We build floor robots that a large appliance brand sells under its own name, and they want a new one from us: a round robot vacuum cleaner that also mops. It sits at the cheap end of their range. They reopen the price every year, so the cost must be low from the start, and I'd rather buy ordinary parts that we can get from several suppliers. Plan for 50,000 a year. The buyers live in flats with hard floors, a few thin rugs and long-haired pets, and they don't want to spend Sunday cutting hair out of it.

It has to pass under furniture with 100 mm clear and turn on the spot in a 400 mm gap with the mop on (soft bits may brush the sides). Keep it under 3.6 kg. It should run for 90 minutes on a hard floor, drive at 0.25 m/s or better, get over door bars of 8 mm and clean right up to the skirting board. They'll print 1,000 Pa of suction and a half-litre dust bin on the box. The mop needs at least 150 ml of water. People must be able to empty the bin without turning the robot over or taking the mop off, and to change the battery with a screwdriver.

It mustn't fall down stairs, and it should notice a push of 8 N anywhere on its front half. It charges on the dock that the brand already buys: two sprung contacts 66.4 mm apart that touch it from below, 19 V at 0.8 A, with 38 kHz infrared beams to guide it home. It also has to pass the household safety standard for vacuum cleaners, IEC 60335-2-2.

## Design

**What the flat asks of it**

The 100 mm gap sets the stack of floor clearance, battery or bin, and lid. I take 98 mm, because the half-litre bin needs the height: 11 mm less would leave only 0.39 litre for dust. The 400 mm turning gap leaves 200 mm from the middle of the drive axle to the furthest hard point. A body of 320 mm leaves room for a cloth that reaches out behind it.

At 3.3 kg the robot weighs 32 N. The hardest drive case is the 8 mm door bar. With a 65 mm tyre, the bar's edge lies √(32.5² − 24.5²) = 21.4 mm ahead of the axle. If a wheel carries 13.5 N, it needs 13.5 × 21.4 = 0.29 N m for a moment.

**Picking up dirt without winding up hair**

A brush roller could be up to 187 mm wide between the wheel wells. It would clean rugs better, but it needs another gearmotor and bearings, and it winds up exactly the hair that these owners have. I use suction alone.

Two side brushes sweep dirt inward, and a V-shaped silicone scraper, 1 mm off the floor in the middle, funnels it to an inlet of 62 × 11 mm. The bristles reach about 39 mm past the rim at the front corners and 3 mm past the widest point at the sides. Thin rugs will be cleaned less well. That stays open: pick-up on them has to be measured, and the client asked whether it will do or a roller must go in.

**Bin in the middle, fan at the back**

A drawer at the rear would need a dirty duct from the inlet past the axle. Instead the bin stands over the inlet, under a lid in the deck, so dirt only has to rise through a short riser with a rubber flap. The bin lifts out upward with the mop still on.

Clean air leaves through a pleated E11 filter and a duct in the chassis floor. At full speed the fan's 56 mm impeller turns at 15,000 rpm, so its tips run at 44 m/s and the ideal pressure is 1.2 × 44² = 2,300 Pa. The 1,000 Pa asked for is 43% of that. At 5 litres a second I estimate 305 Pa for the clean filter, 300 for ducts and flap and 230 for the outlet and its foam: 835 in all.

**Battery and dock**

With the fan at full speed the robot draws 21 W, so 90 minutes would take 31.5 Wh. Twelve NiMH cells of 2.2 Ah give 14.4 × 2.2 = 31.7 Wh, which would leave nothing for ageing. On hard floors the controller therefore runs the fan at 13,000 rpm. Its 14 W fall with the cube of the speed to 9.1, the robot draws 16.1 W, and 90 minutes take 24 Wh. A key sets full speed for rugs. Four lithium cells would be much lighter, but they need balancing and bring transport rules, and with 440 g of NiMH the empty robot still comes to 3.3 kg. The pack has a thermistor, a resettable fuse and a 65 °C cut-out. It lies in a front bay behind a door with two screws.

Two nickel-plated brass pads, 15 × 18.5 mm and 66.4 mm apart, meet the dock. Their plug has a pitch of 2.5 mm, so it can't enter a brush motor's socket and bypass the charger.

**Wheels that keep their grip**

Each wheel hangs on a swing arm, which is also its gear case, and falls 20 mm. The motor lies on the arm's pivot line, so its leads only twist. The spring pulls 13 N at 30 mm from the pivot and the axle is 45 mm away: 13 × 30 / 45 = 8.7 N on the floor when a wheel leaves its upper stop.

Four spur stages give 59.6 to 1. At 93% a stage, the motor's rated 5 mN m becomes 0.22 N m, or nearly 7 N at each tyre. The current limit allows 0.48 N m, against the 0.29 for the door bar. The last gear then sees 0.48 / 0.0104 = 46 N on teeth of module 0.8 and 6.8 mm face, about 24 MPa in acetal, or 35 with the notch at their roots. The nylon pinion that drives it still has to be worked out. The 5 mm steel axle runs in two sintered bushes. At 88 rpm the robot does 0.3 m/s.

**Side brushes from the same gears**

The brush drives use the wheels' pinion and first two gears, so each of these is needed four times in a robot. With their own output gear the ratio is 33 to 1, which gives 0.04 N m at 150 rpm, or about 0.5 N at the bristle tips. Whether that moves dirt and pet hair has to be tested. A stalled brush motor draws 0.8 A. Wound-up hair could hold it there until it overheats, so the controller reads each brush motor's current at a shunt and cuts the motor off after a second above 0.4 A.

**A mop that doesn't lift the wheels**

A tank fixed to the body would take load off the tyres wherever the floor rises. This one floats on two pegs in rubber grommets, 1.2 mm up and 2.5 mm down, so only its own weight, 1.4 to 3 N, presses on the cloth. Beads on the pegs snap behind the grommets, and it pulls off by hand.

A square front edge would stand just 2.5 mm off the floor and could catch on a door bar. So the tank's floor rises there in a ramp, 12 mm long and up to almost 7 mm off the floor, and the cloth begins behind it. That costs 3 ml of water.

A pump would meter the water, but it adds a motor and hoses. Two felt wicks do the job. They have no valve, so the cloth also gets wet while the robot stands still. How much seeps out at the dock must be measured; if it wets floor or contacts, the tank needs a valve.

**Feeling furniture and stairs**

The bumper covers the front half. It slides 4 mm and swings about a guide at its nose, so a blow on one side still moves a flag. Its two springs hold it with 2.5 N and reach 4.1 N at full stroke. The optical switches trip at 2 mm, so at 3.3 N head-on. Six infrared sensors look down, and a microswitch reports each dropped wheel. Five more sensors look ahead through a dark window, and each has a receiver for the dock's beams.

**Making 50,000 a year**

At this volume moulds pay, and nearly every plastic piece is injection moulded with draft along one pull.

- ABS makes chassis, shells, bumper and tank.
- Polycarbonate makes the clear bin, windows, handle and hinge arms.
- Glass-filled nylon makes the wheels' gear cases and hubs, which must hold their shape.
- Gears alternate between acetal and nylon, which run well together dry.
- Gaskets, felts and cloth are die cut, and the scraper's clamp strip is stamped.

Carriers, gear cases and brush cases with their covers are handed, which costs extra cavities. Motors, switches, latch, filter, bushes, pins and screws are catalogue types.

**Leads and order of assembly**

The main board lies over the battery with its sockets round the edges. Fan and rocker leads run in slots of the floor ribs, which the bin well closes. The rear sensor leads stand in forks on the wheel carriers.

Gearboxes, fan, caster, bin and tank are built aside. The chassis then takes sensors, brush units, wheel arms with their carriers, fan and board, mostly from above. The top shell closes it with seven screws from below. Bumper, scraper, battery, brushes and tank follow. Brushes come off with one screw each.

**Check against the brief**

- 100 mm furniture gap: to be tested. It is 98 mm high, so only 2 mm are free.
- 400 mm turning gap: met, 353 mm over the cloth; only bristles reach further.
- 3.6 kg: to be weighed. It comes to 3.3 kg, but with bin and tank full to 3.3 + 0.15 + 0.16 = 3.61 kg, just over. The client has to say whether the limit counts the fillings; if so, weight must come off, first at the battery.
- 90 minutes: to be tested. On hard floors a new pack gives 31.7 / 16.1 = 1.97 h at its full rating, and one worn to 77% still gives the 90 minutes. Pick-up at the lower fan speed has to be tested too.
- 0.25 m/s: met, 0.3 m/s.
- 8 mm door bar: to be tested. The torque suffices, but a slow climb needs a friction of 21.4 / 24.5 = 0.87. The caster comes first: once its dome has slid up 1.5 mm, its roller takes 5 × 8.3 / 2 = 21 N of push, a friction of 21 / 27 = 0.78. If the tyres slip, they need softer rubber, or wheels and roller must grow. The arms of the brush hubs slope down outward and clear the bar by 0.9 mm. If they were 3 mm longer they would clear it by only 0.1, and they couldn't sit higher, as the bumper's strip would pass 0.7 mm above them when pushed in. So the arms are short and the tufts long. With the mop on, the tank has to ride up the bar on its ramp.
- Skirting board: bristles reach it; pick-up to be tested.
- Hair: no roller to clear; hubs and caster to be tested.
- 1,000 Pa: to be tested, at full fan speed. The margin over the losses is 165 Pa with a clean filter, so flow falls as it clogs. At the speed for hard floors the fan gives about 750 Pa.
- Half-litre bin: met, without counting the clean chamber. The dust side measures 109 cm² in plan and 4.89 cm up to the cover, which makes 533 ml. The riser takes 23 of them, so 510 ml are left for dust.
- 150 ml of water: met. 302 cm² in plan and 0.58 cm inside make 175 ml; tape pockets, baffles and weld take about 11 and the ramp 3, which leaves 161.
- Emptying from above, battery by screwdriver: met, the bin lifts out through the deck and two screws free the battery door.
- 8 N push: met head-on at 3.3 N. On a flank I estimate 6 N, to be tested. A push square on the widest point acts 148 mm behind the guide and swings the bumper, while the tab at the far end holds. When the near switch trips, the springs bear 1.65 and 1.44 N at 200 and 96 mm from that tab. That takes (1.65 × 200 + 1.44 × 96) / 148 = 3.2 N, or about 6 with a friction of 0.3 in guide and tab.
- Stairs: to be tested, above all on dark floors and when it backs up, as no sensor looks down at the rear edge. The rearmost pair looks down 32 mm behind the axle, so the controller must back up at 0.1 m/s at most, a limit that isn't in the model yet. Then 50 ms to react take 5 mm, and braking at 1 m/s² takes another 5. Ahead at 0.3 m/s that becomes 15 + 45 = 60 mm, but the front pair looks down only 26 mm ahead of the caster's roller, which would drop. There the controller must react in 20 ms and brake at 2.5 m/s²: 6 + 18 = 24 mm.
- Dock: the pads match. At about 1.5 V a cell the pack ends its charge near 18 V, which leaves the charger 1 V of the dock's 19; full charge and homing to be tested.
- IEC 60335-2-2: to be tested.
- Low cost: not costed, and no second supplier is named yet for the bought parts; quotes have to settle both.

**Open points**

- Release waits for: the tests, the sums, the changes, the weighing, the costing and the client's answers above.

design.py (build123d, millimetres) builds the pieces and their assembly, and ends with product, the parts list, where each made piece names the folder of its shop programs. Its other words: bodies: what moves as one, the first standing still; joins: how the copies of a body hold; joints: a tree, each at 0 in the pose drawn; stops: copies that meet at the end of a range; couples: gears, screws, belts and cables; followers: pushed along until they touch; rolls: how it runs on the floor; springs: their two ends; cables: drawn only; order: each copy with the way it comes from, and how far; show: about six seconds of the product at work; along: threaded on before the wire is fixed; bends: pressed aside as the other moves; limbs: a latch, tab or flap that bends as part of its piece; yearly: how many are made in a year; spec: the ratings, loads, sizes and flows of such a product; drives: what moves each axis; tools: tool points with their payload. Part 1 of 4:

FILE: design.py
"""Round suction-only floor robot with two side brushes and a clip-on mop tank. It drives toward -y."""

import functools
import math

from build123d import *


def both(*points):
    """Each point and its twin on the other side of the robot."""
    return [(side * x, y) for x, y in points for side in (-1, 1)]


# Body
BODY_R = 160
HEIGHT = 98
WALL = 3
RIB = 1.5
DRAFT = 1  # degrees
LONG_DRAFT = 0.6  # on deep walls and in bores
BELLY = 13  # ground clearance
APRON = 15  # ground clearance ahead of the scraper
SPLIT = 34  # chassis meets top shell
FRONT_R = 151.5  # body behind the bumper
BELLY_R, SLOPE_R, BAND_R, RIM_R = 121, 141, 146, 148  # where the underside turns
RISE = 0.5  # slope of the underside toward the rim
FLANGE_Z = SPLIT - WALL
RIM_Z = BELLY + (RIM_R - BELLY_R) * RISE
REAR_EDGE = (135, -2.1), (170, 14.9)  # slanted step where the rear half begins

# Thread-forming screws
SMALL, SMALL_PILOT, SMALL_CLEAR, SMALL_BOSS = 2.2, 1.7, 2.5, 4.6
LARGE, LARGE_PILOT, LARGE_CLEAR, LARGE_BOSS = 2.9, 2.3, 3.3, 6
SHORT, LONG = 6.5, 9.5

# Underside
APRON_EDGE = [(40, 7.3), (100, -66.6), (100, -150)]  # V-shaped step behind the scraper
APRON_SLANT = 56
DISH, DISH_Z, DISH_HALF, DISH_BLEND = (84, -82), 22, 38.3, 22  # hollow round each side brush
BRUSH = (88.5, -87)
BRUSH_OPENING = 27.5
WELL_OPENING = [(110.6, -35.3), (133, -35.3), (133, 42), (110.6, 42), (110.6, 29.3), (93.6, 29.3), (93.6, -19.8), (110.6, -19.8)]
CASTER = (0, -118.3)
SOCKET_D, SOCKET_Z, THRUST_Z, STEM_TOP = 40, 27, 26, 37
PAD, PAD_W, PAD_L, PAD_T, PAD_TAB = (33.2, -112.3), 15, 18.5, 0.4, 5  # charging pads
PLINTH_W, PLINTH_L, PLINTH_Z = 20.5, 23, 14
BAY, BAY_W, BAY_L, BAY_R, BAY_Z, BAY_WALL = (0, -61.2), 92, 69, 11.5, 52.5, 2.4  # battery bay
CELL_D, CELL_L = 17, 43  # NiMH 4/5 A at its largest
PACK, PACK_W, PACK_L, PACK_H = (0, -64.6), 2 * CELL_L + 2, 3 * CELL_D + 0.8, 2 * CELL_D + 0.8  # with tabs and sleeve; its lead and plug lie behind it
PACK_PLAY, PACK_RIB_X, PACK_RIB_Z = 0.4, 30, 25  # ribs that locate it
DOOR_W, DOOR_L, DOOR_R, DOOR_T, DOOR_GAP = 99, 74.5, 14, 2, 0.3
DOOR_SCREW, EAR_R, EAR_Z = (55, -71.3), 7, 20
INLET, INLET_W, INLET_L, INLET_WALL = (0, -10), 66, 15, 1.8
NOZZLE_SCREW, NOZZLE_Z = (41, INLET[1]), 27  # its screw heads stay under the bin well
SCRAPER_SCREWS = [(0, 2.3), *both((32.6, 2.3), (56.3, -22.3))]
SPACER_D, SPACER_H = 4.2, 1.2  # the clamp strip seats on these and squeezes the scraper by a fifth
ROCKER, ROCKER_Z, ROCKER_PANEL = (-89, 64.5), 17, 1.8
ROCKER_RECESS = (16.5, 22.5)
GROMMET, GROMMET_Z = (62, 92), 15  # hold the tank
GROMMET_HOLE, GROMMET_BORE, GROMMET_D, GROMMET_PANEL, GROMMET_LIP = 10, 7, 14, 1.5, 2  # standard grommet 10 x 7

# Screws that close the body
RIM_TOWER, DISH_TOWER, REAR_TOWER, MID_TOWER = (147, 16.7), (82.3, -61), (72, 122), (0, 19.3)
TOWERS = both(RIM_TOWER, DISH_TOWER, REAR_TOWER)
TOWER_BORE, TOWER_SEAT, MID_SEAT, SPIGOT = 7.2, 33, 21, 1.5

# Infrared sensors: radius, angle from straight ahead, turn
DROP_SENSORS = [(r, side * a, 90 + 90 * side * ear) for r, a, ear in ((139.6, 13.7, 1), (140, 56, 1), (152, 103.3, -1)) for side in (-1, 1)]
WINDOW_L, WINDOW_W, SENSOR_SCREW = 19, 7, 13.3
WEB_T, WEB_W = 2.2, 6.2  # the black web between lamp and receiver, which rises through the lens to the board
SENSOR_X0, SENSOR_X1, SENSOR_W, SENSOR_T, SENSOR_PITCH, LENS_FLANGE = -10, 16.5, 8.5, 1, (WINDOW_L + WEB_T) / 2, 1
EYE_ANGLES, EYE_R, EYE_Z = (-67.5, -37, 0, 37, 67.5), 143, 48.5  # obstacle and dock sensors behind the bumper
EYE_L, EYE_PITCH, EYE_SLOT, BEACON_SLOT, EYE_FIN_PITCH = 26.5, 17, 3.8, 6.4, 9.8

# Seats of the inner units
BOARD_SCREWS, BOARD_Z = both((35, -50), (35, -88)), 61
PORT_Y = 68.5  # where the air leaves the bin
BATTERY_SOCKET, SOCKET_PITCH, SOCKET_HOLE = (0, -32.7), 3.96, 1.7  # JST VH
SOCKET_PINS = [(BATTERY_SOCKET[0] + k * SOCKET_PITCH, BATTERY_SOCKET[1] - 0.55) for k in (-1, 0, 1)]
FAN = (0, 120)
DUCT_Z, FAN_Z = 27.5, 29.5
FAN_SCREWS = [(-29, 91), (-38, 120), (44, 106)]

# Ribs under the bin well and in the rear quarters
FLOOR_RIBS = [((50, -4), (91, -4)), ((76, 10), (91, 10)), ((6, MID_TOWER[1]), (91, MID_TOWER[1])), ((0, 36), (91, 36)), ((0, 50), (76, 50)), ((24, 10), (24, 50)), ((50, -4), (50, 103)), ((76, -4), (76, 84))]
REAR_RIBS = [((50, 104), (112, 104)), ((50, 104), (50, 144)), ((76, 86), (76, 104)), ((76, 86), (126, 86)), ((100, 58), (100, 115)), ((100, 66), (137, 66)), ((50, 134), (70, 134))]
FLOOR_RIB_Z, REAR_RIB_Z, DECK_RIB_Z = 31, 50, 66

# Ways of the leads
LANE_X, LANE_Z, LANE_SLOT = 55, 26, 1.5  # fan and rocker leads stand in slots of the floor ribs, which the bin well shuts
FENCE, FENCE_L, FENCE_Z = (57.6, -29.3), 8, 58  # keeps them from the hinge arms and encoders on their way down
FORK_X, FORK_YS, FORK_SLOT, FORK_H = 128, (-26, 14), 1, 4.8  # on the carriers, for the leads of the rear drop sensors

# Gears: module, teeth; pinions are shifted out and wheels in
SHIFT, BACKLASH = 0.3, 0.08
PINION_TEETH = 12
STAGES = [(0.5, 44), (0.6, 36), (0.7, 30), (0.8, 26)]
BRUSH_STAGE = (0.7, 36)
LAYERS = [(3, 5.5), (5.8, 8.6), (8.9, 11.9), (12.2, 19)]  # faces of each stage's wheel, from the motor's face; the last bears a stall with 35 MPa
ROOT_ROUND = 0.5  # height of the full round at the root of the teeth, in modules
GEAR_PIN, GEAR_PIN_L, PIN_PRESS, GEAR_BOSS, GEAR_PLAY = 2, 16, 0.02, 4.8, 0.15  # the pins are shut in at both ends
PIN_SEATS = (1.1, 1.1, 5.4)  # where each pin begins

# Wheel module; axle and pivot are (y, z), places on the carrier (x, y)
TYRE_D, TYRE_X, TYRE_W, TREAD, BLOCKS = 65, 116.5, 15.5, 1.3, 22
RIM_D, TYRE_STRETCH = 57, 0.01
AXLE, AXLE_D, AXLE_FLAT = (3, TYRE_D / 2), 5, 2
PIVOT, DROP = (-42, SPLIT), 26.5  # the arm swings about the motor
COVER_X, SEAM_X, CASE_X = 95, 103, 113.5
COVER_T, CASE_T, CASE_WALL = 2.5, 2, 1.8
HOUSING_R, LOBE_R = 17, 14.2
COLLAR_D, COLLAR_L, STUB_D, STUB_L = 27.6, 4.5, 8, 4.5  # the arm's two journals
GUARD_R, GUARD_T = 35.3, 1.6
BUSH_D, BUSH_L = 9, 5
BLISTER_Z, BLISTER_R = LAYERS[3][1] + 0.5, (6.5, 11.7)  # room for the last stage, inside the wheel
HUB_Z0, AXLE_Z0, AXLE_Z1, GEAR_HUB_Z = 26, 2.3, 32.5, 7.2  # along the axle, from the motor's face
GEAR_SEAT = 6.5  # knurled length under the axle gear
AXLE_PLAY, AXLE_CHAMFER, AXLE_THREAD, AXLE_PITCH, AXLE_TAP, AXLE_DRILL = 0.04, 0.3, 2.5, 0.45, 6, 8
SPRING_X, SPRING_Z, SPRING_D, ANCHOR_Y, ANCHOR, PEG_D = 106, 64, 7, 24, 3, 4.4
PEG_GROOVE, PEG_GROOVE_W, BARB = 1.2, 2.4, 1.3  # keep the spring's loops on their pegs
HATCH, HATCH_W, HATCH_L = (SPRING_X - 4.1, -8), 11, 74  # the spring is hooked on through this opening in the carrier's roof
LUG_W, LUG_T, LUG_TOP = 8, 3.5, 68.5
CARRIER_X0, CHAMBER_X, CARRIER_X1, CARRIER_WALL, CARRIER_Z = 90, 114.3, 137.5, 3, 70
CARRIER_Y0, CARRIER_Y1, CARRIER_Y2 = -64.5, -39.5, 47
CARRIER_SCREWS, CARRIER_SPRUE = [(123.5, -46.5), (120, 52), (85.5, 10)], (118, -5)
TOE_R, TOE_ANGLE, TOE_TIP, TOE_W = 22.5, 140, 1.5, 5  # the toe rises to the drop switch as the wheel falls
TOE_RAMP = 8  # its flat back, which leads under the edge of the switch's leaf
SWITCH_X, SWITCH_PRESSED, SWITCH_RIB, SWITCH_PIN_L = 101.6, 5.8, 1.3, 18  # the tip of its long leaf switches 6.9 from its holes and springs on to 4.9
MOTOR_TURN = 75  # of its screws, from the line to the first gear
WHEEL_MOTOR_D, WHEEL_MOTOR_L, MOTOR_PITCH, MOTOR_BOSS, MOTOR_SHAFT, MOTOR_SHAFT_L = 24.4, 30.8, 17, 6.4, 2, 6  # size 370
ENCODER_Z, ENCODER_T, ENCODER_R, ENCODER_TAB, ENCODER_TAB_W = 33, 1, 11.5, 21, 14
MAGNET_D, MAGNET_T, MAGNET_GAP, HALL_R = 14, 3, 1.8, 5.2  # the Hall latch lies under the disc
MAGNET_Z = ENCODER_Z + ENCODER_T + MAGNET_GAP + MAGNET_T

# Side brush and its gearbox
BRUSH_TURNS = {-1: 36, 1: 21}
HUB_D, ARM_R, ARM_W, ARM_Z, DROOP = 24.5, 19.7, 6.2, 12, 15  # short arms, which clear a door bar of 8 by 0.9
TUFT_L, TUFT_D, TUFT_W, TUFT_T, TUFT_GRIP = 56.1, 4, 13, 2.3, 8
SQUARE, SQUARE_Z, JOURNAL_D, JOURNAL_Z = 5, 13, 6.8, 18  # drive end of the brush gear
BRUSH_FLOOR, BRUSH_CEILING, BRUSH_WALL = 27, 11.7, 1.7
BRUSH_MOTOR_D, BRUSH_MOTOR_L = 32, 19.5  # size 500
BRUSH_FACE = BRUSH_FLOOR + BRUSH_CEILING + COVER_T

# Caster
ROLLER_D, ROLLER_L, TRAIL, CASTER_TURN = 17, 14.4, 8.5, -31
CASTER_D, CASTER_TOP, CASTER_AXLE_D, CASTER_AXLE_L = 38.8, 25, 3, 24
CASTER_SEAT, CASTER_SLOT = 2.9, 2.2  # open seats that grip the axle
STEM_D, STEM_Z0, STEM_Z1, STEM_COLLAR, STEM_CHAMFER = 5, 19.8, 39.8, 8, 0.3
CLIP_T, GROOVE_D, GROOVE_Z0, GROOVE_Z1 = 0.7, 4, STEM_TOP + 0.1, STEM_TOP + 0.85  # for a DIN 6799 clip

# Top shell, lid and panel
SHOULDER_R, DECK_R, DISC_R, DISC_GAP = 12, 136.5, 125, 1
DECK_Z = HEIGHT - WALL  # floor of the recess for lid and panel
LEDGE_Z = DECK_Z - 0.3  # the bumper's crown slides on it
BIN_X, BIN_Y0, BIN_Y1, BIN_Z, BIN_TOP, BIN_WALL = 78, -20.6, 80, 34.5, 84, 2
BIN_FRONT_R, BIN_REAR_R = 9, 16  # unequal corners let the bin into its well one way only
WELL_PLAY, WELL_WALL = 0.4, 2.8
SPRUE, SPRUE_D = (0, 42), 9  # hole in the floor of the well, where the sprue is drilled out
VENTS, VENT_PITCH, VENT_W, VENT_TOP = 15, 6, 3, 48
LID_Y, PANEL_Y, LID_OPEN = -39.5, -41.5, 95
LID_FLOOR, LID_STEP_Y = DECK_Z - 2, -23  # room to push the lid in, which frees its latch
HINGE, HINGE_X, HINGE_W, HINGE_PIN, NECK_R0, NECK_R1 = (-53.5, 89), 66, 12, 4, 16, 22  # axis as (y, z)
BEARING_W, BEARING_L, BEARING_PITCH, BEARING_Z, BEARING_CAP = 5.4, 15, 10, HINGE[1] - HINGE_PIN / 2 - 0.1, 2
BEARINGS = both(*[(HINGE_X + way * (HINGE_W + BEARING_W + 0.8) / 2, HINGE[0]) for way in (-1, 1)])
HINGE_SCREWS = [(x, y + way * BEARING_PITCH / 2) for x, y in BEARINGS for way in (-1, 1)]
TENON, FOOT_END, FOOT_Z, FOOT_T = (16, 22), 27.8, 89.7, 3  # of the hinge arm, behind the axis: the tenon sits in the lid, and the foot is screwed to it
FOOT_SCREW, FOOT_PITCH = 24.9, 6
LID_SCREWS = both(*[(HINGE_X + way * FOOT_PITCH / 2, HINGE[0] + FOOT_SCREW) for way in (-1, 1)])
LATCH, LATCH_W, LATCH_L, LATCH_FLANGE, LATCH_GRIP, STRIKE_T = (0, 91), 8, 16, 10, 12, 1
BIN_PADS, BIN_PAD_W, BIN_PAD_L, BIN_PAD_T = both((58, 30)), 12, 15, 4  # under the lid; they hold the bin on its gaskets with 9 N, of which the latch bears 5
TOUCH, TOUCH_W, TOUCH_L, TOUCH_Z, BOARD_T = (0, -84), 92, 36, 86.4, 1.6
TOUCH_SCREWS = both((41, TOUCH[1] - 13), (41, TOUCH[1] + 13))
KEYS, KEY_D = both((10, TOUCH[1] - 6), (28, TOUCH[1] - 6)), 10
REMOTE_EYE = (0, TOUCH[1] + 6)
MAIN, MAIN_W, MAIN_Y0, MAIN_Y1 = (0, -72), 102, -110, -27

# Sockets of the main board
SIDE_SOCKETS = {"drop switch": -57.5, "rear drop": -64.5, "brush": -72.5, "side eye": -81, "side drop": -90, "front eye": -99}  # y; they face outward on both sides
FRONT_SOCKETS = {"bumper L": -41, "front drop L": -30, "middle eye": -3, "pads": 12, "front drop R": 30, "bumper R": 41}  # x; they face forward
REAR_SOCKETS, REAR_SOCKET_Y = {"rocker": -17, "touch": 16.5, "fan": 31}, -33  # x; they face up
WHEEL_SOCKET = (45.5, -46)
DOCK_PITCH = 2.5  # JST EH for the charging pads, whose plug can't enter the JST PH sockets of the brushes

# Bumper: it slides back and swings about a guide at its nose, so that a blow on one side trips that side's switch
BUMPER_Z, GLASS_Z0, GLASS_Z1, LAP = 15, 46, 64, 1.5  # heights; its edge meets any sill that the caster can't climb
BUMPER_END = (145, -3.5), (170, 5)
STROKE, SWING = 4, 0.75  # mm, and degrees each way at half the stroke
GUIDE_Y, GUIDE_W, GUIDE_PLAY = -148.6, 5.6, 0.25
STOP_ANGLE, STOP_T = 45, 2  # ribs on which it lands on the chassis, sliding or swinging
STRIP_R0, STRIP_R1, STRIP_SCREW_R, STRIP_ANGLES = 147.5, 157.7, 153, (-71, -36, 0, 36, 71)
STRIP_PADS, STRIP_BEVEL = ((22, 28.5), (76.5, 84)), 1.5
TAB_X, TAB_Y, TAB_T, TAB_L, TAB_SWAY = 147.4, -14, 3, 10, 2.6  # tabs that hold it against its springs, with room to sway
HORN = [(148, -28), (152.4, -25), (153.3, TAB_Y - TAB_L / 2 + 1), (148, TAB_Y - TAB_L / 2 + 1)]  # stops the tab, and bears the bumper's wall in a blow from the side
FLAG_X, FLAG_Z, FLAG_T, FLAG_H, SEAT_Y, ABUTMENT_Y = 52, 38.5, 1.8, 3.4, -147, -129
GATE_Y, GATE_Z, GATE_SCREW, FLAG_GAP = -119, 32, 6.5, 2  # optical bumper switches; a full swing moves one flag 2.7 and the other 1.3
BUMPER_SPRING_D, BUMPER_SPRING_WIRE = 5.4, 0.4
BUFFER_Z0, BUFFER_Z1, BUFFER_T = 30, 37, 1.3

# Scraper and its clamp
CLAMP_EDGE = [(39, 6.5), (74, -36), (61, -36), (60, -33), (34.5, -4)]
CLAMP_T, BLADE_T, LIP_T, LIP_Z, LIP_TIP_Z = 0.8, 1.5, 1.2, 1, 8.5  # thicknesses and heights
PAD_RELIEF, PAD_NOTCH, PAD_FOLD = 0.8, 1.4, 2.7  # tabs of the charging pads

# Air path: at 5 litres a second the fan gives 1000 Pa, and the clean filter takes 305, ducts and flap 300, outlet and foam 230
SKIRT_Z, SKIRT_LAP = 6, 4  # 5 litres a second pass under it at 9 m/s
GASKET_W, GASKET_T, SCROLL_Z = 4.5, 4, BIN_Z - WALL
RISER_TOP, FLAP_T, FLAP_OPEN, FLAP_ROOT = 57.5, 0.5, 60, INLET[1] - INLET_L / 2 + 2
FILTER_W, FILTER_Y, FRAME_T, HEPA_T, PLEATS = 112, 49, 1.5, 12, 42
FILTER_KEY, FILTER_KEY_H, FRONT_LIP, REAR_LIP = 53, 2.5, 3.8, 6.5  # ribs on the mesh side pass the front lips of the guides, but not the rear ones
SQUEEZE, COVER_SEAL_T, FILTER_SEAL_T, FILTER_SEAL_W = 0.3, 2, 3, 8  # of the seals, which are soft EPDM sponge: 5 kPa at this squeeze
GASKET_Z = BIN_Z - GASKET_T * (1 - SQUEEZE)
FILTER_SLOT = FILTER_W / 2 + FILTER_SEAL_T * (1 - SQUEEZE) + 0.15
COVER_Z, COVER_PLATE = BIN_TOP + COVER_SEAL_T * (1 - SQUEEZE), 2.5
NOTCH, NOTCH_SIDE = 4.5, 6  # in each end of the bin, round a catch of its cover
CATCH_W = {-1: 8, 1: 16}  # by side: the wide loop doesn't enter the narrow notch, so the cover goes on one way only
CATCH_H, CATCH_T, LOOP_SIDE, LOOP_T, LOOP_BAR = 11, 1.3, 3.5, 1.5, 4
HANDLE_Y, HANDLE_R, HANDLE_W, HANDLE_T, HANDLE_PIN = 30, 44, 10, 4, 3.8
HANDLE_LIFT, CAP_H = 0.2, 5.7  # rests under the bail; height of the cap on its pivots
IMPELLER_D, EYE_D, VANES, VANE_Z0, VANE_Z1 = 56, 28, 11, 33.6, 42
EYE_RING, EYE_GAP = 1.2, 0.4  # the shroud's ring runs in the fan base, against leakage
SCROLL_R, SCROLL_WALL, SCROLL_TOP, MOUTH_X, MOUTH_Y, FOAM_T = (30.4, 34, 39), 2, 46.5, 15, 30.5, 4
FAN_MOTOR_D, FAN_MOTOR_L, FAN_PITCH, FAN_SHAFT = 36, 22, 19, 3

# Mop
TONGUE_X, MOP_Y0, MOP_Y1, MOP_X, MOP_CENTRE, MOP_R = 79.3, 27, 80, 137.5, 3.5, 176
RAMP_L, RAMP_Z = 12, 7  # the tank's front rises ahead of the cloth, to ride up door bars
HEM, PILE_T, BACKING_T, TAPE_T = 4, 1.5, 1, 0.75
TANK_RISE, TANK_FALL = 1.2, 2.5  # the tank floats on its pegs, and its weight of 1.4 to 3 N presses the cloth on the floor
TANK_Z, TANK_TOP, TANK_WALL, TANK_FLOOR, TANK_SPRUE = PILE_T + BACKING_T, BELLY - TANK_RISE, 2, 1.5, (0, 75)  # it holds 160 ml
TANK_SLOPE = 0.55  # degrees by which its top falls away from the line of the pegs
NECK_D, BEAD_D, BEAD_H, BEAD_Z = GROMMET_BORE - 0.4, 7.8, 3, GROMMET_Z + GROMMET_PANEL + GROMMET_LIP + TANK_FALL  # the beads snap behind the grommets
WICKS, WICK_D, FILLER, FILLER_D, BREATHER = both((45, 112)), 8, (0, 168), 9, 0.8
TAPES, TAPE_W, TAPE_L = [(0, 36.5), (0, 150), *both((98, 100))], 60, 16

# Bought parts
ROCKER_L, ROCKER_W, ROCKER_RIM, ROCKER_CUT_L, ROCKER_CUT_W, ROCKER_DEPTH, ROCKER_TILT = 15, 10.5, 1.5, 13.5, 8.5, 10.5, 11
SWITCH_L, SWITCH_H, SWITCH_T, SWITCH_PITCH, SWITCH_HOLE, SWITCH_HINGE, SWITCH_LIFT = 12.8, 6.5, 5.8, 6.5, 2, (-5.4, 5.3), 12.5
SWITCH_LEAF = 17
MOTOR_TERMINAL = 8
PLUG_W, PLUG_T, PLUG_L, SOCKET_BASE = 11.8, 8.5, 13.3, 3.2  # the battery's JST VH connector
STRIKE_D, KEY_FOAM = 3.2, 8


def level(z):
    return Plane.XY.offset(z)


def closed(half):
    """A symmetric outline from its corners on the +x side."""
    return [*half, *[(-x, y) for x, y in reversed(half) if x]]


def step(point, length, angle):
    return point[0] + length * math.cos(math.radians(angle)), point[1] + length * math.sin(math.radians(angle))


def heading(a, b):
    return math.degrees(math.atan2(b[1] - a[1], b[0] - a[0]))


def on_rim(radius, angle, z=0, turn=0):
    """A place at angle from straight ahead, its x along the rim and its -y outward."""
    return Location((*step((0, 0), radius, angle - 90), z), (0, 0, angle + turn))


def outline(corners, radius=0):
    """A polygon, with its corners rounded by one radius or by one for each."""
    with BuildSketch() as sketch:
        with BuildLine():
            Polyline(corners, close=True)
        make_face()
        for (x, y), r in zip(corners, radius if isinstance(radius, list) else [radius] * len(corners)):
            if r:
                fillet(sketch.vertices().sort_by_distance((x, y, 0))[0], r)
    return sketch.sketch


def hull(*discs):
    """The outline of a band stretched round discs (centre, radius), which are given anticlockwise."""
    pairs = list(zip(discs, discs[1:] + discs[:1]))
    normals = [heading(a, b) - math.degrees(math.acos((ra - rb) / math.dist(a, b))) for (a, ra), (b, rb) in pairs]
    with BuildSketch() as sketch:
        with BuildLine():
            for k, ((a, ra), (b, rb)) in enumerate(pairs):
                CenterArc(a, ra, normals[k - 1], (normals[k] - normals[k - 1]) % 360)
                Line(step(a, ra, normals[k]), step(b, rb, normals[k]))
        make_face()
    return sketch.sketch


def drafted(amount, mode=Mode.ADD, angle=DRAFT):
    """Extrudes the level sketch up or down; it narrows on its way by the angle, or widens if that is negative."""
    way = Vector(0, 0, math.copysign(1, amount))
    solids = []
    for prism in extrude(amount=abs(amount), dir=way, mode=Mode.PRIVATE).solids():
        faces = prism.faces().sort_by(Axis((0, 0, 0), way))
        solids.append(prism.draft(faces[1:-1], Plane(faces[0].center(), z_dir=way), angle))
    add(solids, mode=mode)


def posts(points, d, root, tip, mode=Mode.ADD, angle=LONG_DRAFT):
    """Round bosses or pockets, d across at the tip and drafted toward the root."""
    radii = [d / 2 + abs(tip - root) * math.tan(math.radians(angle)), d / 2][:: 1 if tip > root else -1]
    with Locations(*[(x, y, (root + tip) / 2) for x, y in points]):
        Cone(*radii, abs(tip - root), mode=mode)


def rods(points, d, z0, z1, mode=Mode.ADD):
    with Locations(*[(x, y, (z0 + z1) / 2) for x, y in points]):
        Cylinder(d / 2, abs(z1 - z0), mode=mode)


def holes(points, d, z0, z1):
    rods(points, d, z0, z1, Mode.SUBTRACT)


def ribs(lines):
    """The crests of ribs along lines on the +x side, and of their twins."""
    with BuildSketch() as sketch:
        for a, b in lines:
            with Locations(Location(((a[0] + b[0]) / 2, (a[1] + b[1]) / 2, 0), (0, 0, heading(a, b)))):
                Rectangle(math.dist(a, b) + RIB, RIB)
        mirror(about=Plane.YZ)
    return sketch.sketch


def turned(section, radius=0, mode=Mode.ADD):
    """Revolves a section of (radius, z) corners about z, with its seam to the rear."""
    revolve(Plane.YZ * outline(section, radius), Axis.Z, mode=mode)


def mirrored(piece, plane=Plane.YZ):
    with BuildPart() as twin:
        add(piece.mirror(plane))
    return twin.part


CENTRE = [(0, 0)]


def rear_half(inset=0):
    (x0, y0), (x1, y1) = REAR_EDGE
    shift = inset * math.hypot(1, (y1 - y0) / (x1 - x0))
    return outline(closed([(x0, y0 + shift), (x1, y1 + shift), (x1, x1 + 5)]))


def rear_ring(section, radius, inset, z0, z1):
    """The part of a turned rim that lies behind the bumper, drafted from z0 to z1."""
    with BuildPart() as ring:
        turned(section, radius)
        with BuildSketch(level(z0)):
            add(rear_half(inset))
        drafted(z1 - z0, Mode.INTERSECT, LONG_DRAFT)
    return ring.part


def front_part(section, inset, z0, z1):
    """The part of a turned rim that lies inside the bumper."""
    with BuildPart() as ring:
        turned(section)
        with BuildSketch(level(z0)):
            add(rear_half(inset))
        drafted(z1 - z0, Mode.SUBTRACT, LONG_DRAFT)
    return ring.part


def hollows(grow=0):
    """The raised apron ahead of the scraper and the two brush dishes, as seen from outside or, grown, from inside."""
    with BuildPart() as dish:
        with BuildSketch(level(-2)):
            add(hull((DISH, DISH_HALF + grow), ((DISH[0] + 90, DISH[1]), DISH_HALF + grow)))
        extrude(amount=DISH_Z + grow + 2)
        fillet(dish.faces().sort_by(Axis.Z)[-1].edges(), DISH_BLEND + grow)
    with BuildPart() as cut:
        with BuildSketch(level(APRON + grow)):
            add(outline(closed([(x + grow / 4, y + grow / 2) for x, y in APRON_EDGE])))
        drafted(-3, angle=-APRON_SLANT)
        add([dish.part, dish.part.mirror(Plane.YZ)])
    return cut.part


def drop_places(z=0):
    return [on_rim(r, angle, z, turn) for r, angle, turn in DROP_SENSORS]


def points_of(places, x, y=0):
    return [tuple((place * Pos(x, y)).position)[:2] for place in places]


def duct_outline(grow=0):
    """The T-shaped air duct from the bin's outlet to the fan's eye."""
    x, y0, y1, neck = INLET_W / 2 + grow, PORT_Y - 8 - grow, PORT_Y + 8 + grow, 16.5 + grow
    with BuildSketch() as sketch:
        add(outline(closed([(x, y0), (x, y1), (neck, y1), (neck, FAN[1])]), [2.5 + grow, 2.5 + grow, 0, 0, 0, 0, 2.5 + grow, 2.5 + grow]))
        with Locations(FAN):
            Circle(neck)
    return sketch.sketch


def ear_outline(grow=0):
    with BuildSketch() as sketch:
        x, y = DOOR_SCREW
        add(hull(((x, y), EAR_R + grow), ((BAY_W / 2, y), EAR_R + grow)))
        with Locations((BAY_W / 2 + BAY_WALL - grow, y)):
            Rectangle(30, 30, align=(Align.MIN, Align.CENTER), mode=Mode.INTERSECT)
        mirror(about=Plane.YZ)
    return sketch.sketch


def door_outline(grow=0):
    with BuildSketch() as sketch:
        with Locations(BAY):
            RectangleRounded(DOOR_W + 2 * grow, DOOR_L + 2 * grow, DOOR_R + grow)
        with Locations(CASTER):
            Circle(SOCKET_D / 2 + 1.8 - grow, mode=Mode.SUBTRACT)
    return sketch.sketch


def chassis_fittings():
    """All that stands on the chassis floor."""
    foot = BELLY + 1
    with BuildPart() as side:
        with BuildSketch(level(SPLIT)):  # rim round the wheel well, on which the carrier sits
            add(carrier_outline())
            add(carrier_room(), mode=Mode.SUBTRACT)
        drafted(foot - SPLIT, angle=-LONG_DRAFT)
        with BuildSketch(level(DROP_STOP_Z)):  # lower stop of the arm
            with Locations((SEAM_X, WELL_OPENING[-1][1] - 1)):
                Rectangle(8, 4)
        drafted(foot - DROP_STOP_Z, angle=-DRAFT)
        posts(CARRIER_SCREWS, LARGE_BOSS, foot, SPLIT)
        posts([RIM_TOWER, DISH_TOWER, REAR_TOWER], 10.8, foot, TOWER_SEAT + WALL + SPIGOT)
        posts([DISH_TOWER], 19, foot, DISH_Z + 4)
        posts(brush_screws(), SMALL_BOSS, foot, BRUSH_FLOOR + BRUSH_CEILING - 2)
        posts([NOZZLE_SCREW], SMALL_BOSS, foot, NOZZLE_Z)
        posts([DOOR_SCREW], SMALL_BOSS, foot, EAR_Z + DOOR_T + 7)
        posts([GROMMET], GROMMET_D + 5, foot, GROMMET_Z + GROMMET_PANEL)
        posts([(FLAG_X, GATE_Y + GATE_SCREW)], SMALL_BOSS, foot, GATE_Z)
        with BuildSketch(level(GATE_Z)):  # rib under the bumper switch
            with Locations((FLAG_X, GATE_Y)):
                Rectangle(10, 1.6)
        drafted(foot - GATE_Z, angle=-LONG_DRAFT)
        with BuildSketch(level(FLAG_Z + 4.5)):  # abutment of the bumper spring
            with Locations((FLAG_X, ABUTMENT_Y + 1.1)):
                Rectangle(10, 2.2)
        drafted(foot - FLAG_Z - 4.5, angle=-LONG_DRAFT)
        with BuildSketch(level(SPLIT)):  # wall behind the notch for the bumper's tab
            with Locations((TAB_X - TAB_SWAY, TAB_Y + STROKE / 2)):
                Rectangle(2 * WALL - 1, TAB_L + STROKE + 6)
        drafted(foot - SPLIT, angle=-LONG_DRAFT)
        with BuildSketch(level(FENCE_Z)):
            with Locations(FENCE):
                Rectangle(RIB, FENCE_L)
        drafted(foot - FENCE_Z, angle=-0.5)
    with BuildPart() as fittings:
        add([side.part, side.part.mirror(Plane.YZ)])
        with BuildSketch(level(BAY_Z + WALL)):
            with Locations(BAY):
                RectangleRounded(BAY_W + 2 * BAY_WALL, BAY_L + 2 * BAY_WALL, BAY_R + BAY_WALL)
        drafted(foot - BAY_Z - WALL, angle=-LONG_DRAFT)
        with BuildSketch(level(APRON + DOOR_T + 2)):  # ledge for the door
            with Locations(BAY):
                RectangleRounded(DOOR_W + 4.4, DOOR_L + 4.4, DOOR_R + 2.2)
        drafted(-4, angle=-DRAFT)
        with BuildSketch(level(EAR_Z + DOOR_T + 2)):
            add(ear_outline(2))
        drafted(-9, angle=-DRAFT)
        for lines, z in ((FLOOR_RIBS, FLOOR_RIB_Z), (REAR_RIBS, REAR_RIB_Z)):
            with BuildSketch(level(z)):
                add(ribs(lines))
            drafted(foot - z, angle=-0.5)
        with BuildSketch(level(FLOOR_RIB_Z + 1)):  # slots for the leads
            with Locations(*both((LANE_X, 23))):
                Rectangle(LANE_SLOT + 0.2, 60)
            with Locations((-76, ROCKER[1] - 2.5)):
                Rectangle(6, LANE_SLOT + 0.2)
        drafted(LANE_Z - 4.2 - FLOOR_RIB_Z, Mode.SUBTRACT, LONG_DRAFT)
        with BuildSketch(level(SPLIT)):  # wall behind the slot for the bumper's guide
            with Locations((0, GUIDE_Y + STROKE + 1.6)):
                Rectangle(GUIDE_W + 6, 6.4)
        drafted(foot - SPLIT, angle=-LONG_DRAFT)
        posts(BOARD_SCREWS, SMALL_BOSS, BAY_Z + 1, BOARD_Z)
        posts([CASTER], SOCKET_D + 4.4, foot, SOCKET_Z + WALL)
        posts([CASTER], 9.5, SOCKET_Z, STEM_TOP)
        posts([MID_TOWER], 15.6, foot, MID_SEAT + WALL + SPIGOT)
        posts(SCRAPER_SCREWS, SMALL_BOSS, foot, APRON + 7)
        posts(FAN_SCREWS, SMALL_BOSS, foot, FAN_Z)
        with BuildSketch(level(DUCT_Z)):
            add(duct_outline(WALL))
            add(duct_outline(), mode=Mode.SUBTRACT)
        drafted(foot - DUCT_Z, angle=-LONG_DRAFT)
        with BuildSketch(level(ROCKER_Z + ROCKER_PANEL)):
            with Locations(ROCKER):
                RectangleRounded(ROCKER_RECESS[0] + 4, ROCKER_RECESS[1] + 4, 2)
        drafted(-4, angle=-DRAFT)
        with BuildSketch(level(SPLIT)):  # towers of the drop sensors
            with Locations(*drop_places()):
                Rectangle(WINDOW_L + 3, WINDOW_W + 3)
                with Locations((SENSOR_SCREW - 0.3, 0)):
                    Rectangle(5, SMALL_BOSS)
            with Locations(*[on_rim(r + 4, angle) for r, angle, _ in DROP_SENSORS[4:]]):  # the rear ones join the rim
                Rectangle(WINDOW_L + 3, 6)
        drafted(foot - SPLIT, angle=-LONG_DRAFT)
        with BuildSketch(level(EYE_Z + SENSOR_W)):  # slotted posts for the obstacle sensors
            with Locations(*[on_rim(EYE_R, angle) for angle in EYE_ANGLES]):
                with GridLocations(EYE_L + 0.4, 0, 2, 1):
                    Rectangle(3, 3.6)
        drafted(foot - EYE_Z - SENSOR_W, angle=-LONG_DRAFT)
    return fittings.part


def chassis_pockets():
    """Openings, and the pockets that are seen from below."""
    below = BELLY - 1
    with BuildPart() as side:
        with BuildSketch(level(below)):
            add(outline(WELL_OPENING, [1, 1, 1, 1, 2.5, 1, 1, 2.5]))
        drafted(RIM_Z - below)
        posts([BRUSH], BRUSH_OPENING, below, BRUSH_FLOOR)
        posts([DISH_TOWER], 15, below, DISH_Z + 1.5, angle=DRAFT)
        posts([RIM_TOWER, DISH_TOWER, REAR_TOWER], TOWER_BORE, below, TOWER_SEAT)
        posts([GROMMET], GROMMET_D + 1, below, GROMMET_Z)
        with BuildSketch(level(PLINTH_Z + 0.8)):  # grooves beside the pad
            with Locations(PAD):
                with GridLocations(PAD_W + 1.8, 0, 2, 1):
                    Rectangle(1.2, PLINTH_L - 3)
        drafted(-1, angle=-DRAFT)
        with BuildSketch(level(PLINTH_Z + WALL)):  # the plinth is cored from inside
            with Locations(PAD):
                Rectangle(PLINTH_W - 4, PLINTH_L - 3.4)
        drafted(6, angle=-DRAFT)
        with BuildSketch(level(SPLIT)):  # notch for the bumper's tab
            with Locations((TAB_X - TAB_SWAY, TAB_Y - TAB_L / 2)):
                Rectangle(12, TAB_L + STROKE + 0.6, align=Align.MIN)
        drafted(below - SPLIT, angle=-LONG_DRAFT)
        for x0, x1, d in ((CARRIER_X0 - 1, COVER_X, COLLAR_D + 0.3), (CASE_X, CHAMBER_X + 4, STUB_D + 0.25)):  # saddles of the arm
            with Locations(Location(((x0 + x1) / 2, *PIVOT), (0, 90, 0))):
                Cylinder(d / 2, x1 - x0)
    with BuildPart() as pockets:
        add([side.part, side.part.mirror(Plane.YZ)])
        with BuildSketch(level(BAY_Z)):
            with Locations(BAY):
                RectangleRounded(BAY_W, BAY_L, BAY_R)
        drafted(below - BAY_Z, angle=-LONG_DRAFT)
        with BuildSketch(level(PACK_RIB_Z)):
            for way in (-1, 1):
                with Locations(*both((PACK_RIB_X, PACK[1] + way * (PACK_L / 2 + PACK_PLAY + 8.2)))):
                    Rectangle(RIB, 16)
            with Locations(*both((PACK_W / 2 + PACK_PLAY + 3.2, PACK[1]))):
                Rectangle(6, RIB)
        drafted(BAY_Z + 1 - PACK_RIB_Z, Mode.SUBTRACT, -0.5)
        with BuildSketch(level(SPLIT)):  # slot for the bumper's guide
            with Locations((0, GUIDE_Y + STROKE + 0.4)):
                Rectangle(GUIDE_W + 2 * GUIDE_PLAY, 12, align=(Align.CENTER, Align.MAX))
        drafted(below - SPLIT, angle=-LONG_DRAFT)
        with BuildSketch(level(APRON + DOOR_T)):
            add(door_outline(DOOR_GAP))
        drafted(-3, angle=-DRAFT)
        with BuildSketch(level(EAR_Z + DOOR_T)):
            add(ear_outline(DOOR_GAP))
        drafted(-8, angle=-DRAFT)
        posts([CASTER], SOCKET_D - 0.2, below, SOCKET_Z)
        posts([MID_TOWER], 12, below, MID_SEAT)
        with BuildSketch(level(below)):
            with Locations(INLET):
                RectangleRounded(INLET_W + 0.3, INLET_L + 0.3, 3.1)
        drafted(7, angle=-DRAFT)
        with BuildSketch(level(ROCKER_Z)):
            with Locations(ROCKER):
                RectangleRounded(*ROCKER_RECESS, 0.6)
        drafted(-5, angle=-DRAFT)
        with BuildSketch(level(SPLIT)):  # each drop sensor has one well for its lamp and one for its receiver
            with Locations(*drop_places()):
                with GridLocations(SENSOR_PITCH, 0, 2, 1):
                    RectangleRounded(SENSOR_PITCH - WEB_T, WINDOW_W, 0.8)
        drafted(below - SPLIT, angle=-LONG_DRAFT)
        posts([step((0, 0), BAND_R + 4.6, a - 90) for a in STRIP_ANGLES], 12, below, FLANGE_Z)  # room for the bumper's bosses
    return pockets.part


def chassis_bores():
    with BuildPart() as bores:
        rods([CASTER], STEM_D + 0.15, THRUST_Z - 1, STEM_TOP + 1)
        rods(TOWERS + [MID_TOWER], LARGE_CLEAR, MID_SEAT - 1, TOWER_SEAT + 5)
        rods(TOWERS, LARGE_BOSS + 0.3, TOWER_SEAT + WALL, TOWER_SEAT + 5)
        rods([MID_TOWER], LARGE_BOSS + 0.3, MID_SEAT + WALL, MID_SEAT + 5)
        rods(both(*CARRIER_SCREWS), LARGE_PILOT, SPLIT - 10, SPLIT + 1)
        rods(both(*brush_screws()), SMALL_PILOT, BRUSH_FLOOR, BRUSH_FLOOR + BRUSH_CEILING)
        rods(both(NOZZLE_SCREW) + FAN_SCREWS, SMALL_PILOT, APRON + 4, FAN_Z + 1)
        rods(both((FLAG_X, GATE_Y + GATE_SCREW)), SMALL_PILOT, GATE_Z - 9, GATE_Z + 1)
        rods(points_of(drop_places(), SENSOR_SCREW), SMALL_PILOT, SPLIT - 5.5, SPLIT + 1)
        rods(BOARD_SCREWS, SMALL_PILOT, BOARD_Z - 6, BOARD_Z + 1)
        rods(SCRAPER_SCREWS, SMALL_PILOT, BELLY, APRON + 5.6)
        rods(both(DOOR_SCREW), SMALL_PILOT, EAR_Z, EAR_Z + DOOR_T + 5.5)
        rods(both(GROMMET), GROMMET_HOLE, BELLY, GROMMET_Z + 3)
        with Locations((*ROCKER, ROCKER_Z)):
            Box(ROCKER_CUT_W, ROCKER_CUT_L + 0.2, 6)
        with Locations(*[(x, y + end * (PAD_L / 2 - PAD_T - 0.2), PLINTH_Z + 1) for x, y in both(PAD) for end in (-1, 1)]):
            Box(PAD_TAB + 0.4, 1.2, 4)
        with Locations((*BATTERY_SOCKET, BAY_Z + 1)):
            Box(PLUG_W + 4, PLUG_T + 2, 4)
        with BuildSketch(level(FLAG_Z - 2)):  # slots for the bumper's flags
            with Locations(*both((FLAG_X, ABUTMENT_Y + 1.1))):
                Rectangle(FLAG_T + 1.6, 4)
        drafted(8, angle=-DRAFT)
        with BuildSketch(level(EYE_Z)):
            with Locations(*[on_rim(EYE_R, angle) for angle in EYE_ANGLES]):
                Rectangle(EYE_L + 0.2, SENSOR_T + 0.1)
        drafted(SENSOR_W + 1, angle=-LONG_DRAFT)
    return bores.part


@functools.cache
def make_chassis():
    top, slope_z = BOARD_Z + 4, BELLY + (SLOPE_R - BELLY_R) * RISE
    far, steep = BODY_R + 5, (FLANGE_Z - slope_z) / (BAND_R - SLOPE_R)
    with BuildPart() as room:
        turned([(0, BELLY + WALL), (BELLY_R - 0.6, BELLY + WALL), (RIM_R - 0.6, RIM_Z + WALL), (BODY_R - WALL - 0.3, RIM_Z + WALL), (BODY_R - WALL, SPLIT), (far, SPLIT), (far, top + 1), (0, top + 1)])
        add(front_part([(BAND_R - 1.5 - 12 / steep, SPLIT - 12), (far, SPLIT - 12), (far, SPLIT), (BAND_R - 1.5, SPLIT)], WALL, top, BELLY), mode=Mode.SUBTRACT)
        add(hollows(WALL), mode=Mode.SUBTRACT)
        add(chassis_fittings(), mode=Mode.SUBTRACT)
    with BuildPart() as chassis:
        turned([(0, BELLY), (BELLY_R, BELLY), (RIM_R, RIM_Z), (BODY_R - 1.2, RIM_Z), (BODY_R - 0.4, RIM_Z + 0.8), (BODY_R, SPLIT), (BODY_R, top), (0, top)])
        add(front_part([(SLOPE_R - 1, slope_z - steep), (far, slope_z - steep), (far, top), (FRONT_R, top), (FRONT_R, SPLIT), (FRONT_R - 0.1, FLANGE_Z), (BAND_R, FLANGE_Z)], 0, top, BELLY), mode=Mode.SUBTRACT)
        add(hollows(), mode=Mode.SUBTRACT)
        with BuildSketch(level(slope_z + 0.3)):  # the edge bulges round the front drop sensors
            with Locations(*drop_places()[:4]):
                RectangleRounded(WINDOW_L + 3.4, WINDOW_W + 3.4, 1.5)
        drafted(9, angle=-3)
        with BuildSketch(level(PLINTH_Z)):  # plinths of the charging pads
            with Locations(*both(PAD)):
                Rectangle(PLINTH_W, PLINTH_L)
        drafted(7, angle=-DRAFT)
        with BuildSketch(level(SPLIT)):
            Polygon(*HORN, align=None)
            mirror(about=Plane.YZ)
        drafted(FLANGE_Z - SPLIT)
        add(room.part, mode=Mode.SUBTRACT)
        add(chassis_pockets(), mode=Mode.SUBTRACT)
        with BuildSketch(level(SPLIT)):
            with Locations(*drop_places()):
                Rectangle(WEB_T - 0.2, WEB_W)
        drafted(LENS_FLANGE - 0.05)
        posts([CASTER], 8.5, SOCKET_Z + 0.5, THRUST_Z)
        posts(SCRAPER_SCREWS, SPACER_D, APRON + 0.5, APRON - SPACER_H)
        add(chassis_bores(), mode=Mode.SUBTRACT)
    return chassis.part


def centres(stage):
    module, teeth = stage
    return module * (PINION_TEETH + teeth) / 2


def arm_shafts():
    """Motor, three gear pins and axle of a wheel arm, measured from its pivot."""
    axle = (AXLE[0] - PIVOT[0], AXLE[1] - PIVOT[1])
    first, third = step((0, 0), centres(STAGES[0]), 55), step(axle, centres(STAGES[3]), 125)
    a, b, span = centres(STAGES[1]), centres(STAGES[2]), math.dist(first, third)
    second = step(first, a, heading(first, third) - math.degrees(math.acos((a * a + span * span - b * b) / (2 * a * span))))
    return [(0, 0), first, second, third, axle]


def meshed(shafts, stages, last=0):
    """The turn of each shaft at which its pinion lies in the gaps of the next wheel."""
    turns = [last]
    for a, b, (_, teeth) in reversed(list(zip(shafts, shafts[1:], stages))):
        line = heading(a, b)
        turns.insert(0, line - (180 - teeth * (line + 180 - turns[0])) / PINION_TEETH)
    return turns


def arm_screws():
    """Place and outward direction of the three screws that close the gear case."""
    motor, _, second, _, axle = arm_shafts()
    return [(step(axle, 14, 240), 240), (step(second, 15, 88), 88), (step(motor, 17.5, 148), 148)]


DROP_STOP_Z = PIVOT[1] + step((0, 0), math.hypot(*arm_shafts()[2]), heading(*arm_shafts()[0:3:2]) - DROP)[1] - LOBE_R - 0.15  # under the lobe of the second gear
TOE_END = step(PIVOT, TOE_R, TOE_ANGLE - DROP)
SWITCH_Y, SWITCH_Z = TOE_END[0], TOE_END[1] + TOE_TIP + SWITCH_PRESSED


def gear_outline(module, teeth, shift):
    """Involute teeth of 20 degrees with round roots, one of them on +x."""
    pitch, pressure = module * teeth / 2, math.radians(20)
    base, root, tip = pitch * math.cos(pressure), pitch + module * (shift - 1.25), pitch + module * (shift + (0.9 if shift > 0 else 1))
    involute = lambda angle: math.tan(angle) - angle
    thick = (math.pi / 2 + 2 * shift * math.tan(pressure) - BACKLASH) / teeth + involute(pressure)
    half = lambda r: math.degrees(thick - involute(math.acos(min(base / r, 1))))
    start = max(base, root + ROOT_ROUND * module)
    radii = (start, 0.6 * start + 0.4 * tip, tip)
    with BuildSketch() as sketch:
        with BuildLine():
            edges = []
            for k in range(teeth):
                middle = 360 * k / teeth
                up, down = ([Vector(*step((0, 0), r, middle + way * half(r))) for r in radii] for way in (-1, 1))
                floor, after = (Vector(*step((0, 0), r, middle + a)) for r, a in ((root, 180 / teeth), (start, 360 / teeth - half(start))))
                edges += [Edge.make_three_point_arc(*up), Edge.make_line(up[2], down[2]), Edge.make_three_point_arc(*down), Edge.make_three_point_arc(down[0], floor, after)]
        add(Face(Wire(edges)))
    return sketch.sketch


def make_pinion():
    with BuildPart() as pinion:
        extrude(gear_outline(STAGES[0][0], PINION_TEETH, SHIFT), LAYERS[0][1] - LAYERS[0][0] + 0.2)
        holes(CENTRE, MOTOR_SHAFT - 0.06, 0, 5)
    return pinion.part


def compound_gear(k):
    """The wheel of stage k with the pinion of the next on top."""
    (z0, z1), z2 = LAYERS[k], LAYERS[k + 1][1] + 0.1
    with BuildPart() as gear:
        extrude(gear_outline(*STAGES[k], -SHIFT), z1 - z0)
        extrude(level(z1 - z0) * gear_outline(STAGES[k + 1][0], PINION_TEETH, SHIFT), z2 - z1)
        holes(CENTRE, GEAR_PIN + GEAR_PLAY, 0, z2 - z0)
    return gear.part


def make_first_gear():
    return compound_gear(0)


def make_second_gear():
    return compound_gear(1)


def make_third_gear():
    return compound_gear(2)


def make_axle_gear():
    (z0, z1), hub = LAYERS[3], GEAR_HUB_Z
    with BuildPart() as gear:
        extrude(gear_outline(*STAGES[3], -SHIFT), z1 - z0)
        posts(CENTRE, 7.6, 0, hub - z0, angle=DRAFT)
        with BuildSketch(level(z1 - z0)):  # cored down to a web
            Circle(6.9)
            Circle(4.4, mode=Mode.SUBTRACT)
        drafted(2.4 - z1 + z0, Mode.SUBTRACT)
        holes(CENTRE, AXLE_D - 0.1, hub - z0, z1 - z0)
        posts(CENTRE, AXLE_D + 0.1, hub - z0, z1 - z0 - GEAR_SEAT, Mode.SUBTRACT, DRAFT)
    return gear.part


def make_axle():
    length = AXLE_Z1 - AXLE_Z0
    with BuildPart() as axle:
        rods(CENTRE, AXLE_D - AXLE_PLAY, 0, length)
        chamfer(axle.edges().filter_by(GeomType.CIRCLE), AXLE_CHAMFER)
        with Locations((AXLE_FLAT, 0, HUB_Z0 - AXLE_Z0)):  # flat that drives the hub
            Box(2, AXLE_D, length, align=(Align.MIN, Align.CENTER, Align.MIN), mode=Mode.SUBTRACT)
        r, core = AXLE_THREAD / 2, (AXLE_THREAD - AXLE_PITCH) / 2
        turned([(0, length), (r, length), (r, length - AXLE_TAP), (core, length - AXLE_TAP), (core, length - AXLE_DRILL), (0, length - AXLE_DRILL - 0.6)], mode=Mode.SUBTRACT)
    return axle.part

def arm_outline(inset=0):
    motor, first, second, third, axle = arm_shafts()
    r = LOBE_R - inset
    with BuildSketch() as sketch:
        add(hull((motor, r), (first, r), (arm_screws()[2][0], 3.2 - inset)))
        add(hull((first, r), (second, r), (third, r)))
        add(hull((third, r), (axle, HOUSING_R - inset)))
    return sketch.sketch


def motor_screws(shafts):
    across = heading(*shafts[:2]) + MOTOR_TURN
    return [step(shafts[0], way * MOTOR_PITCH / 2, across) for way in (-1, 1)]


def guard_outline(inner=0):
    """The upper half of a disc or ring about the axle."""
    with BuildSketch() as sketch:
        with Locations(arm_shafts()[4]):
            Circle(GUARD_R)
            if inner:
                Circle(inner, mode=Mode.SUBTRACT)
            Rectangle(3 * GUARD_R, 2 * GUARD_R, align=(Align.CENTER, Align.MIN), mode=Mode.INTERSECT)
    return sketch.sketch


@functools.cache
def gear_case_blank():
    """The outer half of the swing arm, with its mudguard, spring lug and toe; z runs outward from the motor's face."""
    motor, *pins, axle = arm_shafts()
    seam, top, crown = SEAM_X - COVER_X, CASE_X - COVER_X, BLISTER_Z + CASE_T
    floor, screws, peg = top - CASE_T, [at for at, _ in arm_screws()], (0, SPRING_Z - PIVOT[1])
    tip = step(motor, TOE_R, TOE_ANGLE)
    toe = hull((screws[2], 3), (step(tip, TOE_RAMP, 0), TOE_TIP), (tip, TOE_TIP))
    blister = lambda grow: hull(*[(at, r + grow) for at, r in zip((pins[2], axle), BLISTER_R)])
    with BuildPart() as case:
        with BuildSketch(level(floor)):
            add([arm_outline(), guard_outline(), toe])
            Rectangle(LUG_W, LUG_TOP - PIVOT[1], align=(Align.CENTER, Align.MIN))
        extrude(amount=CASE_T)
        with BuildSketch(level(floor)):
            Rectangle(LUG_W, LUG_TOP - PIVOT[1], align=(Align.CENTER, Align.MIN))
            add(arm_outline(CASE_WALL / 2), mode=Mode.SUBTRACT)
        drafted(CASE_T - LUG_T)
        with BuildSketch(level(floor)):
            add(toe)
            add(arm_outline(CASE_WALL / 2), mode=Mode.SUBTRACT)
        drafted(CASE_T - TOE_W)
        with BuildSketch(level(floor)):
            add(arm_outline())
            add(arm_outline(CASE_WALL), mode=Mode.SUBTRACT)
        drafted(seam - floor)
        with BuildSketch(level(top)):
            add(guard_outline(GUARD_R - GUARD_T))
        drafted(TYRE_X + TYRE_W - CASE_X, angle=LONG_DRAFT)
        with BuildSketch(level(top)):
            add(blister(CASE_WALL))
        drafted(crown - top)
        with BuildSketch(level(floor)):
            add(blister(0))
        drafted(BLISTER_Z - floor, Mode.SUBTRACT)
        posts(screws, SMALL_BOSS + 0.3, floor, seam)
        for pin, (_, z) in zip(pins[:2], LAYERS[1:]):
            posts([pin], GEAR_BOSS, floor, z + 0.35)
        posts([pins[2]], 6, BLISTER_Z, LAYERS[3][1] + 0.3)
        posts([peg], PEG_D, floor, SPRING_X - COVER_X - 3)
        posts([axle], BUSH_D + 3.6, crown, BLISTER_Z + BUSH_L + 1)
        posts([motor], STUB_D + 4, top, top + 0.5)
        posts([motor], STUB_D - 0.1, top, top + STUB_L)
        posts([motor], STUB_D - 4, top + STUB_L, top - 0.5, Mode.SUBTRACT)
        holes([axle], BUSH_D - 0.06, BLISTER_Z - 1, BLISTER_Z + BUSH_L - 0.3)
        holes([axle], AXLE_D + 0.5, BLISTER_Z, BLISTER_Z + BUSH_L + 2)
        posts([pins[2]], GEAR_BOSS, crown, crown + 1.2)
        for pin, seat in zip(pins, PIN_SEATS):
            holes([pin], GEAR_PIN - PIN_PRESS, 0, seat + GEAR_PIN_L + 0.1)
        holes(screws, SMALL_PILOT, seam, floor)
    return case.part


def peg_core(side):
    """The groove for the spring's loop in the front of the peg, run on forward."""
    at = (PEG_GROOVE - PEG_D / 2, SPRING_Z - PIVOT[1], side * (SPRING_X - COVER_X))
    return Pos(*at) * Box(45, PEG_D + 2, PEG_GROOVE_W, align=(Align.MAX, Align.CENTER, Align.CENTER), mode=Mode.PRIVATE)


@functools.cache
def make_gear_case_r():
    core = peg_core(1)
    with BuildPart() as case:
        add(gear_case_blank())
        add(core, mode=Mode.SUBTRACT)
    return case.part


def make_gear_case_l():
    return mirrored(make_gear_case_r(), Plane.XY)


@functools.cache
def make_gear_cover_r():
    """The inner half of the swing arm, which carries the motor."""
    shafts = motor, *pins, axle = arm_shafts()
    seam, screws = SEAM_X - COVER_X, [at for at, _ in arm_screws()]
    with BuildPart() as room:
        with BuildSketch(level(seam)):
            add(arm_outline(CASE_WALL))
        drafted(COVER_T - seam)
        posts(screws, 7, COVER_T, seam, Mode.SUBTRACT)
        posts([axle], BUSH_D + 3.6, COVER_T, 2 + BUSH_L, Mode.SUBTRACT)
        posts([pins[0]], GEAR_BOSS, COVER_T, LAYERS[0][0] - 0.1, Mode.SUBTRACT)
    with BuildPart() as cover:
        with BuildSketch(level(seam)):
            add(arm_outline())
        drafted(-seam)
        add(room.part, mode=Mode.SUBTRACT)
        for pin, (z, _) in zip(pins[1:], LAYERS[1:]):
            posts([pin], GEAR_BOSS, COVER_T, z - 0.1)
        posts([motor], COLLAR_D - 0.1, 0, -COLLAR_L)
        posts([motor], WHEEL_MOTOR_D + 0.2, -COLLAR_L, 0, Mode.SUBTRACT)
        with BuildSketch(level(seam - WALL)):  # notches for the screw heads
            for at, way in arm_screws():
                add(hull((at, 2.4), (step(at, 5, way), 2.4)))
        drafted(WALL - seam, Mode.SUBTRACT, -DRAFT)
        holes([axle], BUSH_D - 0.06, 2, seam)
        holes([motor], MOTOR_BOSS + 0.1, 0, COVER_T)
        holes(motor_screws(shafts), 2.8, 0, COVER_T)
        for pin, seat in zip(pins, PIN_SEATS):
            holes([pin], GEAR_PIN + 0.04, seat - 0.1, seam + 2)
        holes(screws, SMALL_CLEAR, 0, seam)
    return cover.part


def make_gear_cover_l():
    return mirrored(make_gear_cover_r(), Plane.XY)


def make_wheel_hub():
    """Its z is that of the axle, from the motor's face."""
    seat, face, rim = TYRE_X - COVER_X, TYRE_X + TYRE_W - COVER_X, RIM_D / 2
    lip = seat - 2.2
    with BuildPart() as hub:
        turned([(rim - 2, lip), (rim + 2.4, lip), (rim + 2.4, seat), (rim + 0.1, seat), (rim - 0.1, face), (3.2, face), (3.1, AXLE_Z1 + 2), (0, AXLE_Z1 + 2), (0, HUB_Z0),
                (4.6, HUB_Z0), (4.9, face - 2), (rim - 2.3, face - 2)])
        with BuildSketch(level(face - 2)):
            with PolarLocations((rim + 2) / 2, 5):
                Rectangle(rim - 5, 1.5)
        drafted(HUB_Z0 + 2.5 - face, angle=LONG_DRAFT)
        with BuildSketch(level(AXLE_Z1)):
            Circle((AXLE_D - AXLE_PLAY) / 2)
            with Locations((AXLE_FLAT, 0)):
                Rectangle(2, AXLE_D, align=(Align.MIN, Align.CENTER), mode=Mode.SUBTRACT)
        drafted(HUB_Z0 - AXLE_Z1, Mode.SUBTRACT, -LONG_DRAFT)
        holes(CENTRE, 2.8, HUB_Z0, face)
    return hub.part


def make_tyre():
    """Two staggered rows of blocks; the middle plane is z = 0."""
    r, half, pitch, bore = TYRE_D / 2, TYRE_W / 2, 360 / BLOCKS, (1 - TYRE_STRETCH) * RIM_D / 2
    with BuildPart() as tyre:
        turned([(bore + 0.15, -half), (r - TREAD - 0.3, -half), (r - TREAD, 0), (r - TREAD - 0.3, half), (bore - 0.15, half)])
        for way in (-1, 1):
            with BuildSketch():
                with PolarLocations(0, BLOCKS, start_angle=(way + 1) * pitch / 4):
                    Polygon(*[step((0, 0), radius, a * pitch) for radius, a in ((r - 2.5, -0.235), (r + 0.05, -0.225), (r + 0.05, 0.225), (r - 2.5, 0.235))], align=None)
            drafted(way * half, angle=1.5)
    return tyre.part


def carrier_outline():
    corners = [(CARRIER_X0, CARRIER_Y0), (CHAMBER_X + CARRIER_WALL, CARRIER_Y0), (CHAMBER_X + CARRIER_WALL, CARRIER_Y1), (CARRIER_X1, CARRIER_Y1), (CARRIER_X1, CARRIER_Y2), (CARRIER_X0, CARRIER_Y2)]
    return outline(corners, [4, 4, 0, 5, 5, 4])


def carrier_room():
    w, bearing = CARRIER_WALL, COVER_X - 0.5
    corners = [(bearing, CARRIER_Y0 + w), (CHAMBER_X, CARRIER_Y0 + w), (CHAMBER_X, CARRIER_Y1 + w), (CARRIER_X1 - w, CARRIER_Y1 + w), (CARRIER_X1 - w, CARRIER_Y2 - w),
               (CARRIER_X0 + w, CARRIER_Y2 - w), (CARRIER_X0 + w, -22), (bearing, -25)]
    return outline(corners, [1.5, 1.5, 0, 3, 3, 2, 0, 0])
